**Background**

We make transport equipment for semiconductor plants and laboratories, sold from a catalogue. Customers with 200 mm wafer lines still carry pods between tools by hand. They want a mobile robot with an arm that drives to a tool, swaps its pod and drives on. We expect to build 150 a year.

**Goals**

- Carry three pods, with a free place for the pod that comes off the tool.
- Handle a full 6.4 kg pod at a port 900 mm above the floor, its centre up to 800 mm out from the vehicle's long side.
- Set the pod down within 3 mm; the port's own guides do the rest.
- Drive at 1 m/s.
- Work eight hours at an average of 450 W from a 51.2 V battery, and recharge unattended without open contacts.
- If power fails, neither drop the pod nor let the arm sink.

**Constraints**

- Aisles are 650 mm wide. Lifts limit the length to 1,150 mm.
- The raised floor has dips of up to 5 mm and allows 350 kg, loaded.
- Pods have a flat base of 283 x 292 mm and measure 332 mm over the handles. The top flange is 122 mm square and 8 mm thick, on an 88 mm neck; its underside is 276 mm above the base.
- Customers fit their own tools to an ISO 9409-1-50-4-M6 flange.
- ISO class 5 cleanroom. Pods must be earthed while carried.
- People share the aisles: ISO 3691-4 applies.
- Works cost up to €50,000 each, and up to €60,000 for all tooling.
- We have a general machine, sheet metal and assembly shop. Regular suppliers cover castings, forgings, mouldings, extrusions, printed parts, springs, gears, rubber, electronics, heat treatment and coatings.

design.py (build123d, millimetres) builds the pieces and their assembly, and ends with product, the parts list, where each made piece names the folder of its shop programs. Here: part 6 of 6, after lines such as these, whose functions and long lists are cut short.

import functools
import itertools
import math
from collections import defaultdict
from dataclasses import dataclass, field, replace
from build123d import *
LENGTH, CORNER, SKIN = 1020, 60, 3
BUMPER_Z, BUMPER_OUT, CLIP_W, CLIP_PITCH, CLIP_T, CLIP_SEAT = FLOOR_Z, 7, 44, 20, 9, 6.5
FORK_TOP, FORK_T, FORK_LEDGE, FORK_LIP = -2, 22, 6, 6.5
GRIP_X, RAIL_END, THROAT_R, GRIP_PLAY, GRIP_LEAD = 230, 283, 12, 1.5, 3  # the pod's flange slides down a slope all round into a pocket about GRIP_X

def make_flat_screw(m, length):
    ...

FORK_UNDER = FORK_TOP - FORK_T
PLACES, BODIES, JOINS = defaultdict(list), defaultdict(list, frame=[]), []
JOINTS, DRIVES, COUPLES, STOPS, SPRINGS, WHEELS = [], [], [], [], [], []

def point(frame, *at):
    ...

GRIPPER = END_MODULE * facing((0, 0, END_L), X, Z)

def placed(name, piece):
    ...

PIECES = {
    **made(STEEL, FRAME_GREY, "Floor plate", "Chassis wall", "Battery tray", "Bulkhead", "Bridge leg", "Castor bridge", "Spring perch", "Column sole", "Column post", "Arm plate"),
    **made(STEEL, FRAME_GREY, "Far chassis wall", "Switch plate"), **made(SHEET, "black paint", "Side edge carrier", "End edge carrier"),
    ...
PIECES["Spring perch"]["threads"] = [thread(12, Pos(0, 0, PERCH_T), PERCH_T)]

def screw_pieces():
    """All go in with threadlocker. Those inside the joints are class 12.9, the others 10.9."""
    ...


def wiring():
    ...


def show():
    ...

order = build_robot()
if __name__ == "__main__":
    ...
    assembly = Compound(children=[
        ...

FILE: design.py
        *placed("Flat screw M5x20", make_flat_screw(5, 20)),  # Flat screw M5x20
        *placed("Flat screw M6x16", make_flat_screw(6, 16)),  # Flat screw M6x16
        *placed("Flat screw M6x20", make_flat_screw(6, 20)),  # Flat screw M6x20
        *placed("Flat screw M8x20", make_flat_screw(8, 20)),  # Flat screw M8x20
    ])

    product = {
        "name": "Cleanroom mobile manipulator for wafer pods",
        "yearly": 150,
        "pieces": {**PIECES, **screw_pieces()},
        "bodies": dict(BODIES),
        "joins": JOINS,
        "joints": JOINTS,  # the arm's ranges are its axes' own; the controller also keeps it clear of column, pods and floor
        "drives": DRIVES,
        "couples": COUPLES,
        "stops": STOPS,
        "springs": SPRINGS,
        "rolls": {"along": [1, 0, 0], "wheels": WHEELS},
        "carries": [{"on": [tray], "newtons": 100} for tray in ("Upper tray-2", "Low tray-2")],
        # The fork is rated for a full pod. Held level it asks 27 N m of wrist 1 (31 rated), and at most 85 of the elbow (87) and 180 of the shoulder (178) out to 1,250 from the arm's axis
        "tools": [{"on": "Fork-1", "at": point(GRIPPER, GRIP_X, 0, FORK_UNDER + FORK_LEDGE), "payload_kg": 6.4}],
        # Rails
        #   Battery, 51.2 V 80 A, 25 mm2 a pole: main switch -> main fuse -> two contactors in series -> terminal block with a fuse for each branch
        #     -> arm controller (30 A, 6 mm2) and both wheel drives (15 A, 40 A peak, 4 mm2). The brake chopper hangs on the arm controller's link, and stays off up to 60 V
        #   Auxiliary fuse -> converter, 24 V 20 A -> a terminal block in each cabinet -> computer, safety controllers, radios, base and shelf modules, fans.
        #     The near left key switches the converter, and so the whole robot, on and off. The computer's USB ports give 5 V 0.9 A each
        #   Charging pads, 58 V 30 A -> charge controller -> charging fuse -> main switch, which parts everything from the battery
        #   Arm controller, 48 V 16 A, 30 A for a second, 4 mm2, and CAN -> base, shoulder and elbow boards (plug 30 A, terminal 32 A) -> 12 A fuse on the elbow's board
        #     -> 1 mm2 -> wrist boards (plug 15 A, terminal 17 A) -> tool board, whose converter makes 24 V 1 A. Each drive board makes 12 V 0.5 A and 3.3 V 0.1 A
        #   Earth, 2.5 mm2: each pod -> nest pins -> tray -> lug -> earth bar in the cabinet -> lug on the left castor bridge -> conductive tyres and castors
        # Drives
        #   Base and shoulder motors 12 A, 21 A peak; elbow 8 A, 14 A peak; wrists 3.6 A, 6.5 A peak: bridges of the joint's board, J3 (15 A, 30 A peak)
        #   Each joint's brake solenoid: switch Q7, socket J4. Motor and output read heads: sockets J5 and J6. Fieldbus: J7 and J8
        #   Wheel servos: their wheel drive, by an orange cable for motor and brake and a green one for the encoder
        #   Fork lock with its end switches and fork sensor (tool socket), the wrist camera's supply, guiding button and flange light: tool board
        # Inputs
        #   Four stop buttons, key switches and four scanners: safety controllers. They let the motors brake to a stand, then drop both contactors
        #   and set the wheel drives' safe torque off; all brakes then close and hold. If the supply fails in motion, the brake stars' washers slip until the joints stand
        #   Safety edges, skirt eyes, the ends' floor sensors and corner lamps: base module. Presence, beam and the scoops' floor sensors, optical links, push buttons and light ring: shelf modules
        #   Wrist camera: the computer, by seven lengths of coaxial cable, plugged into J9 and J10 of each joint's board. The four depth cameras and the side cameras: its USB ports
        #   Screens, aerials and service sockets: the radios. Supply and signal cores share each grey cable
        "cables": wiring(),
        "order": order,
        "show": show(),
        "spec": {"size": [LENGTH + 2 * BUMPER_OUT, None, None], "grams": 280000, "volts": 51.2, "watts": 450, "run_hours": 8,
                 "mates": [["End module-1", "PCD 50"]]},
    }
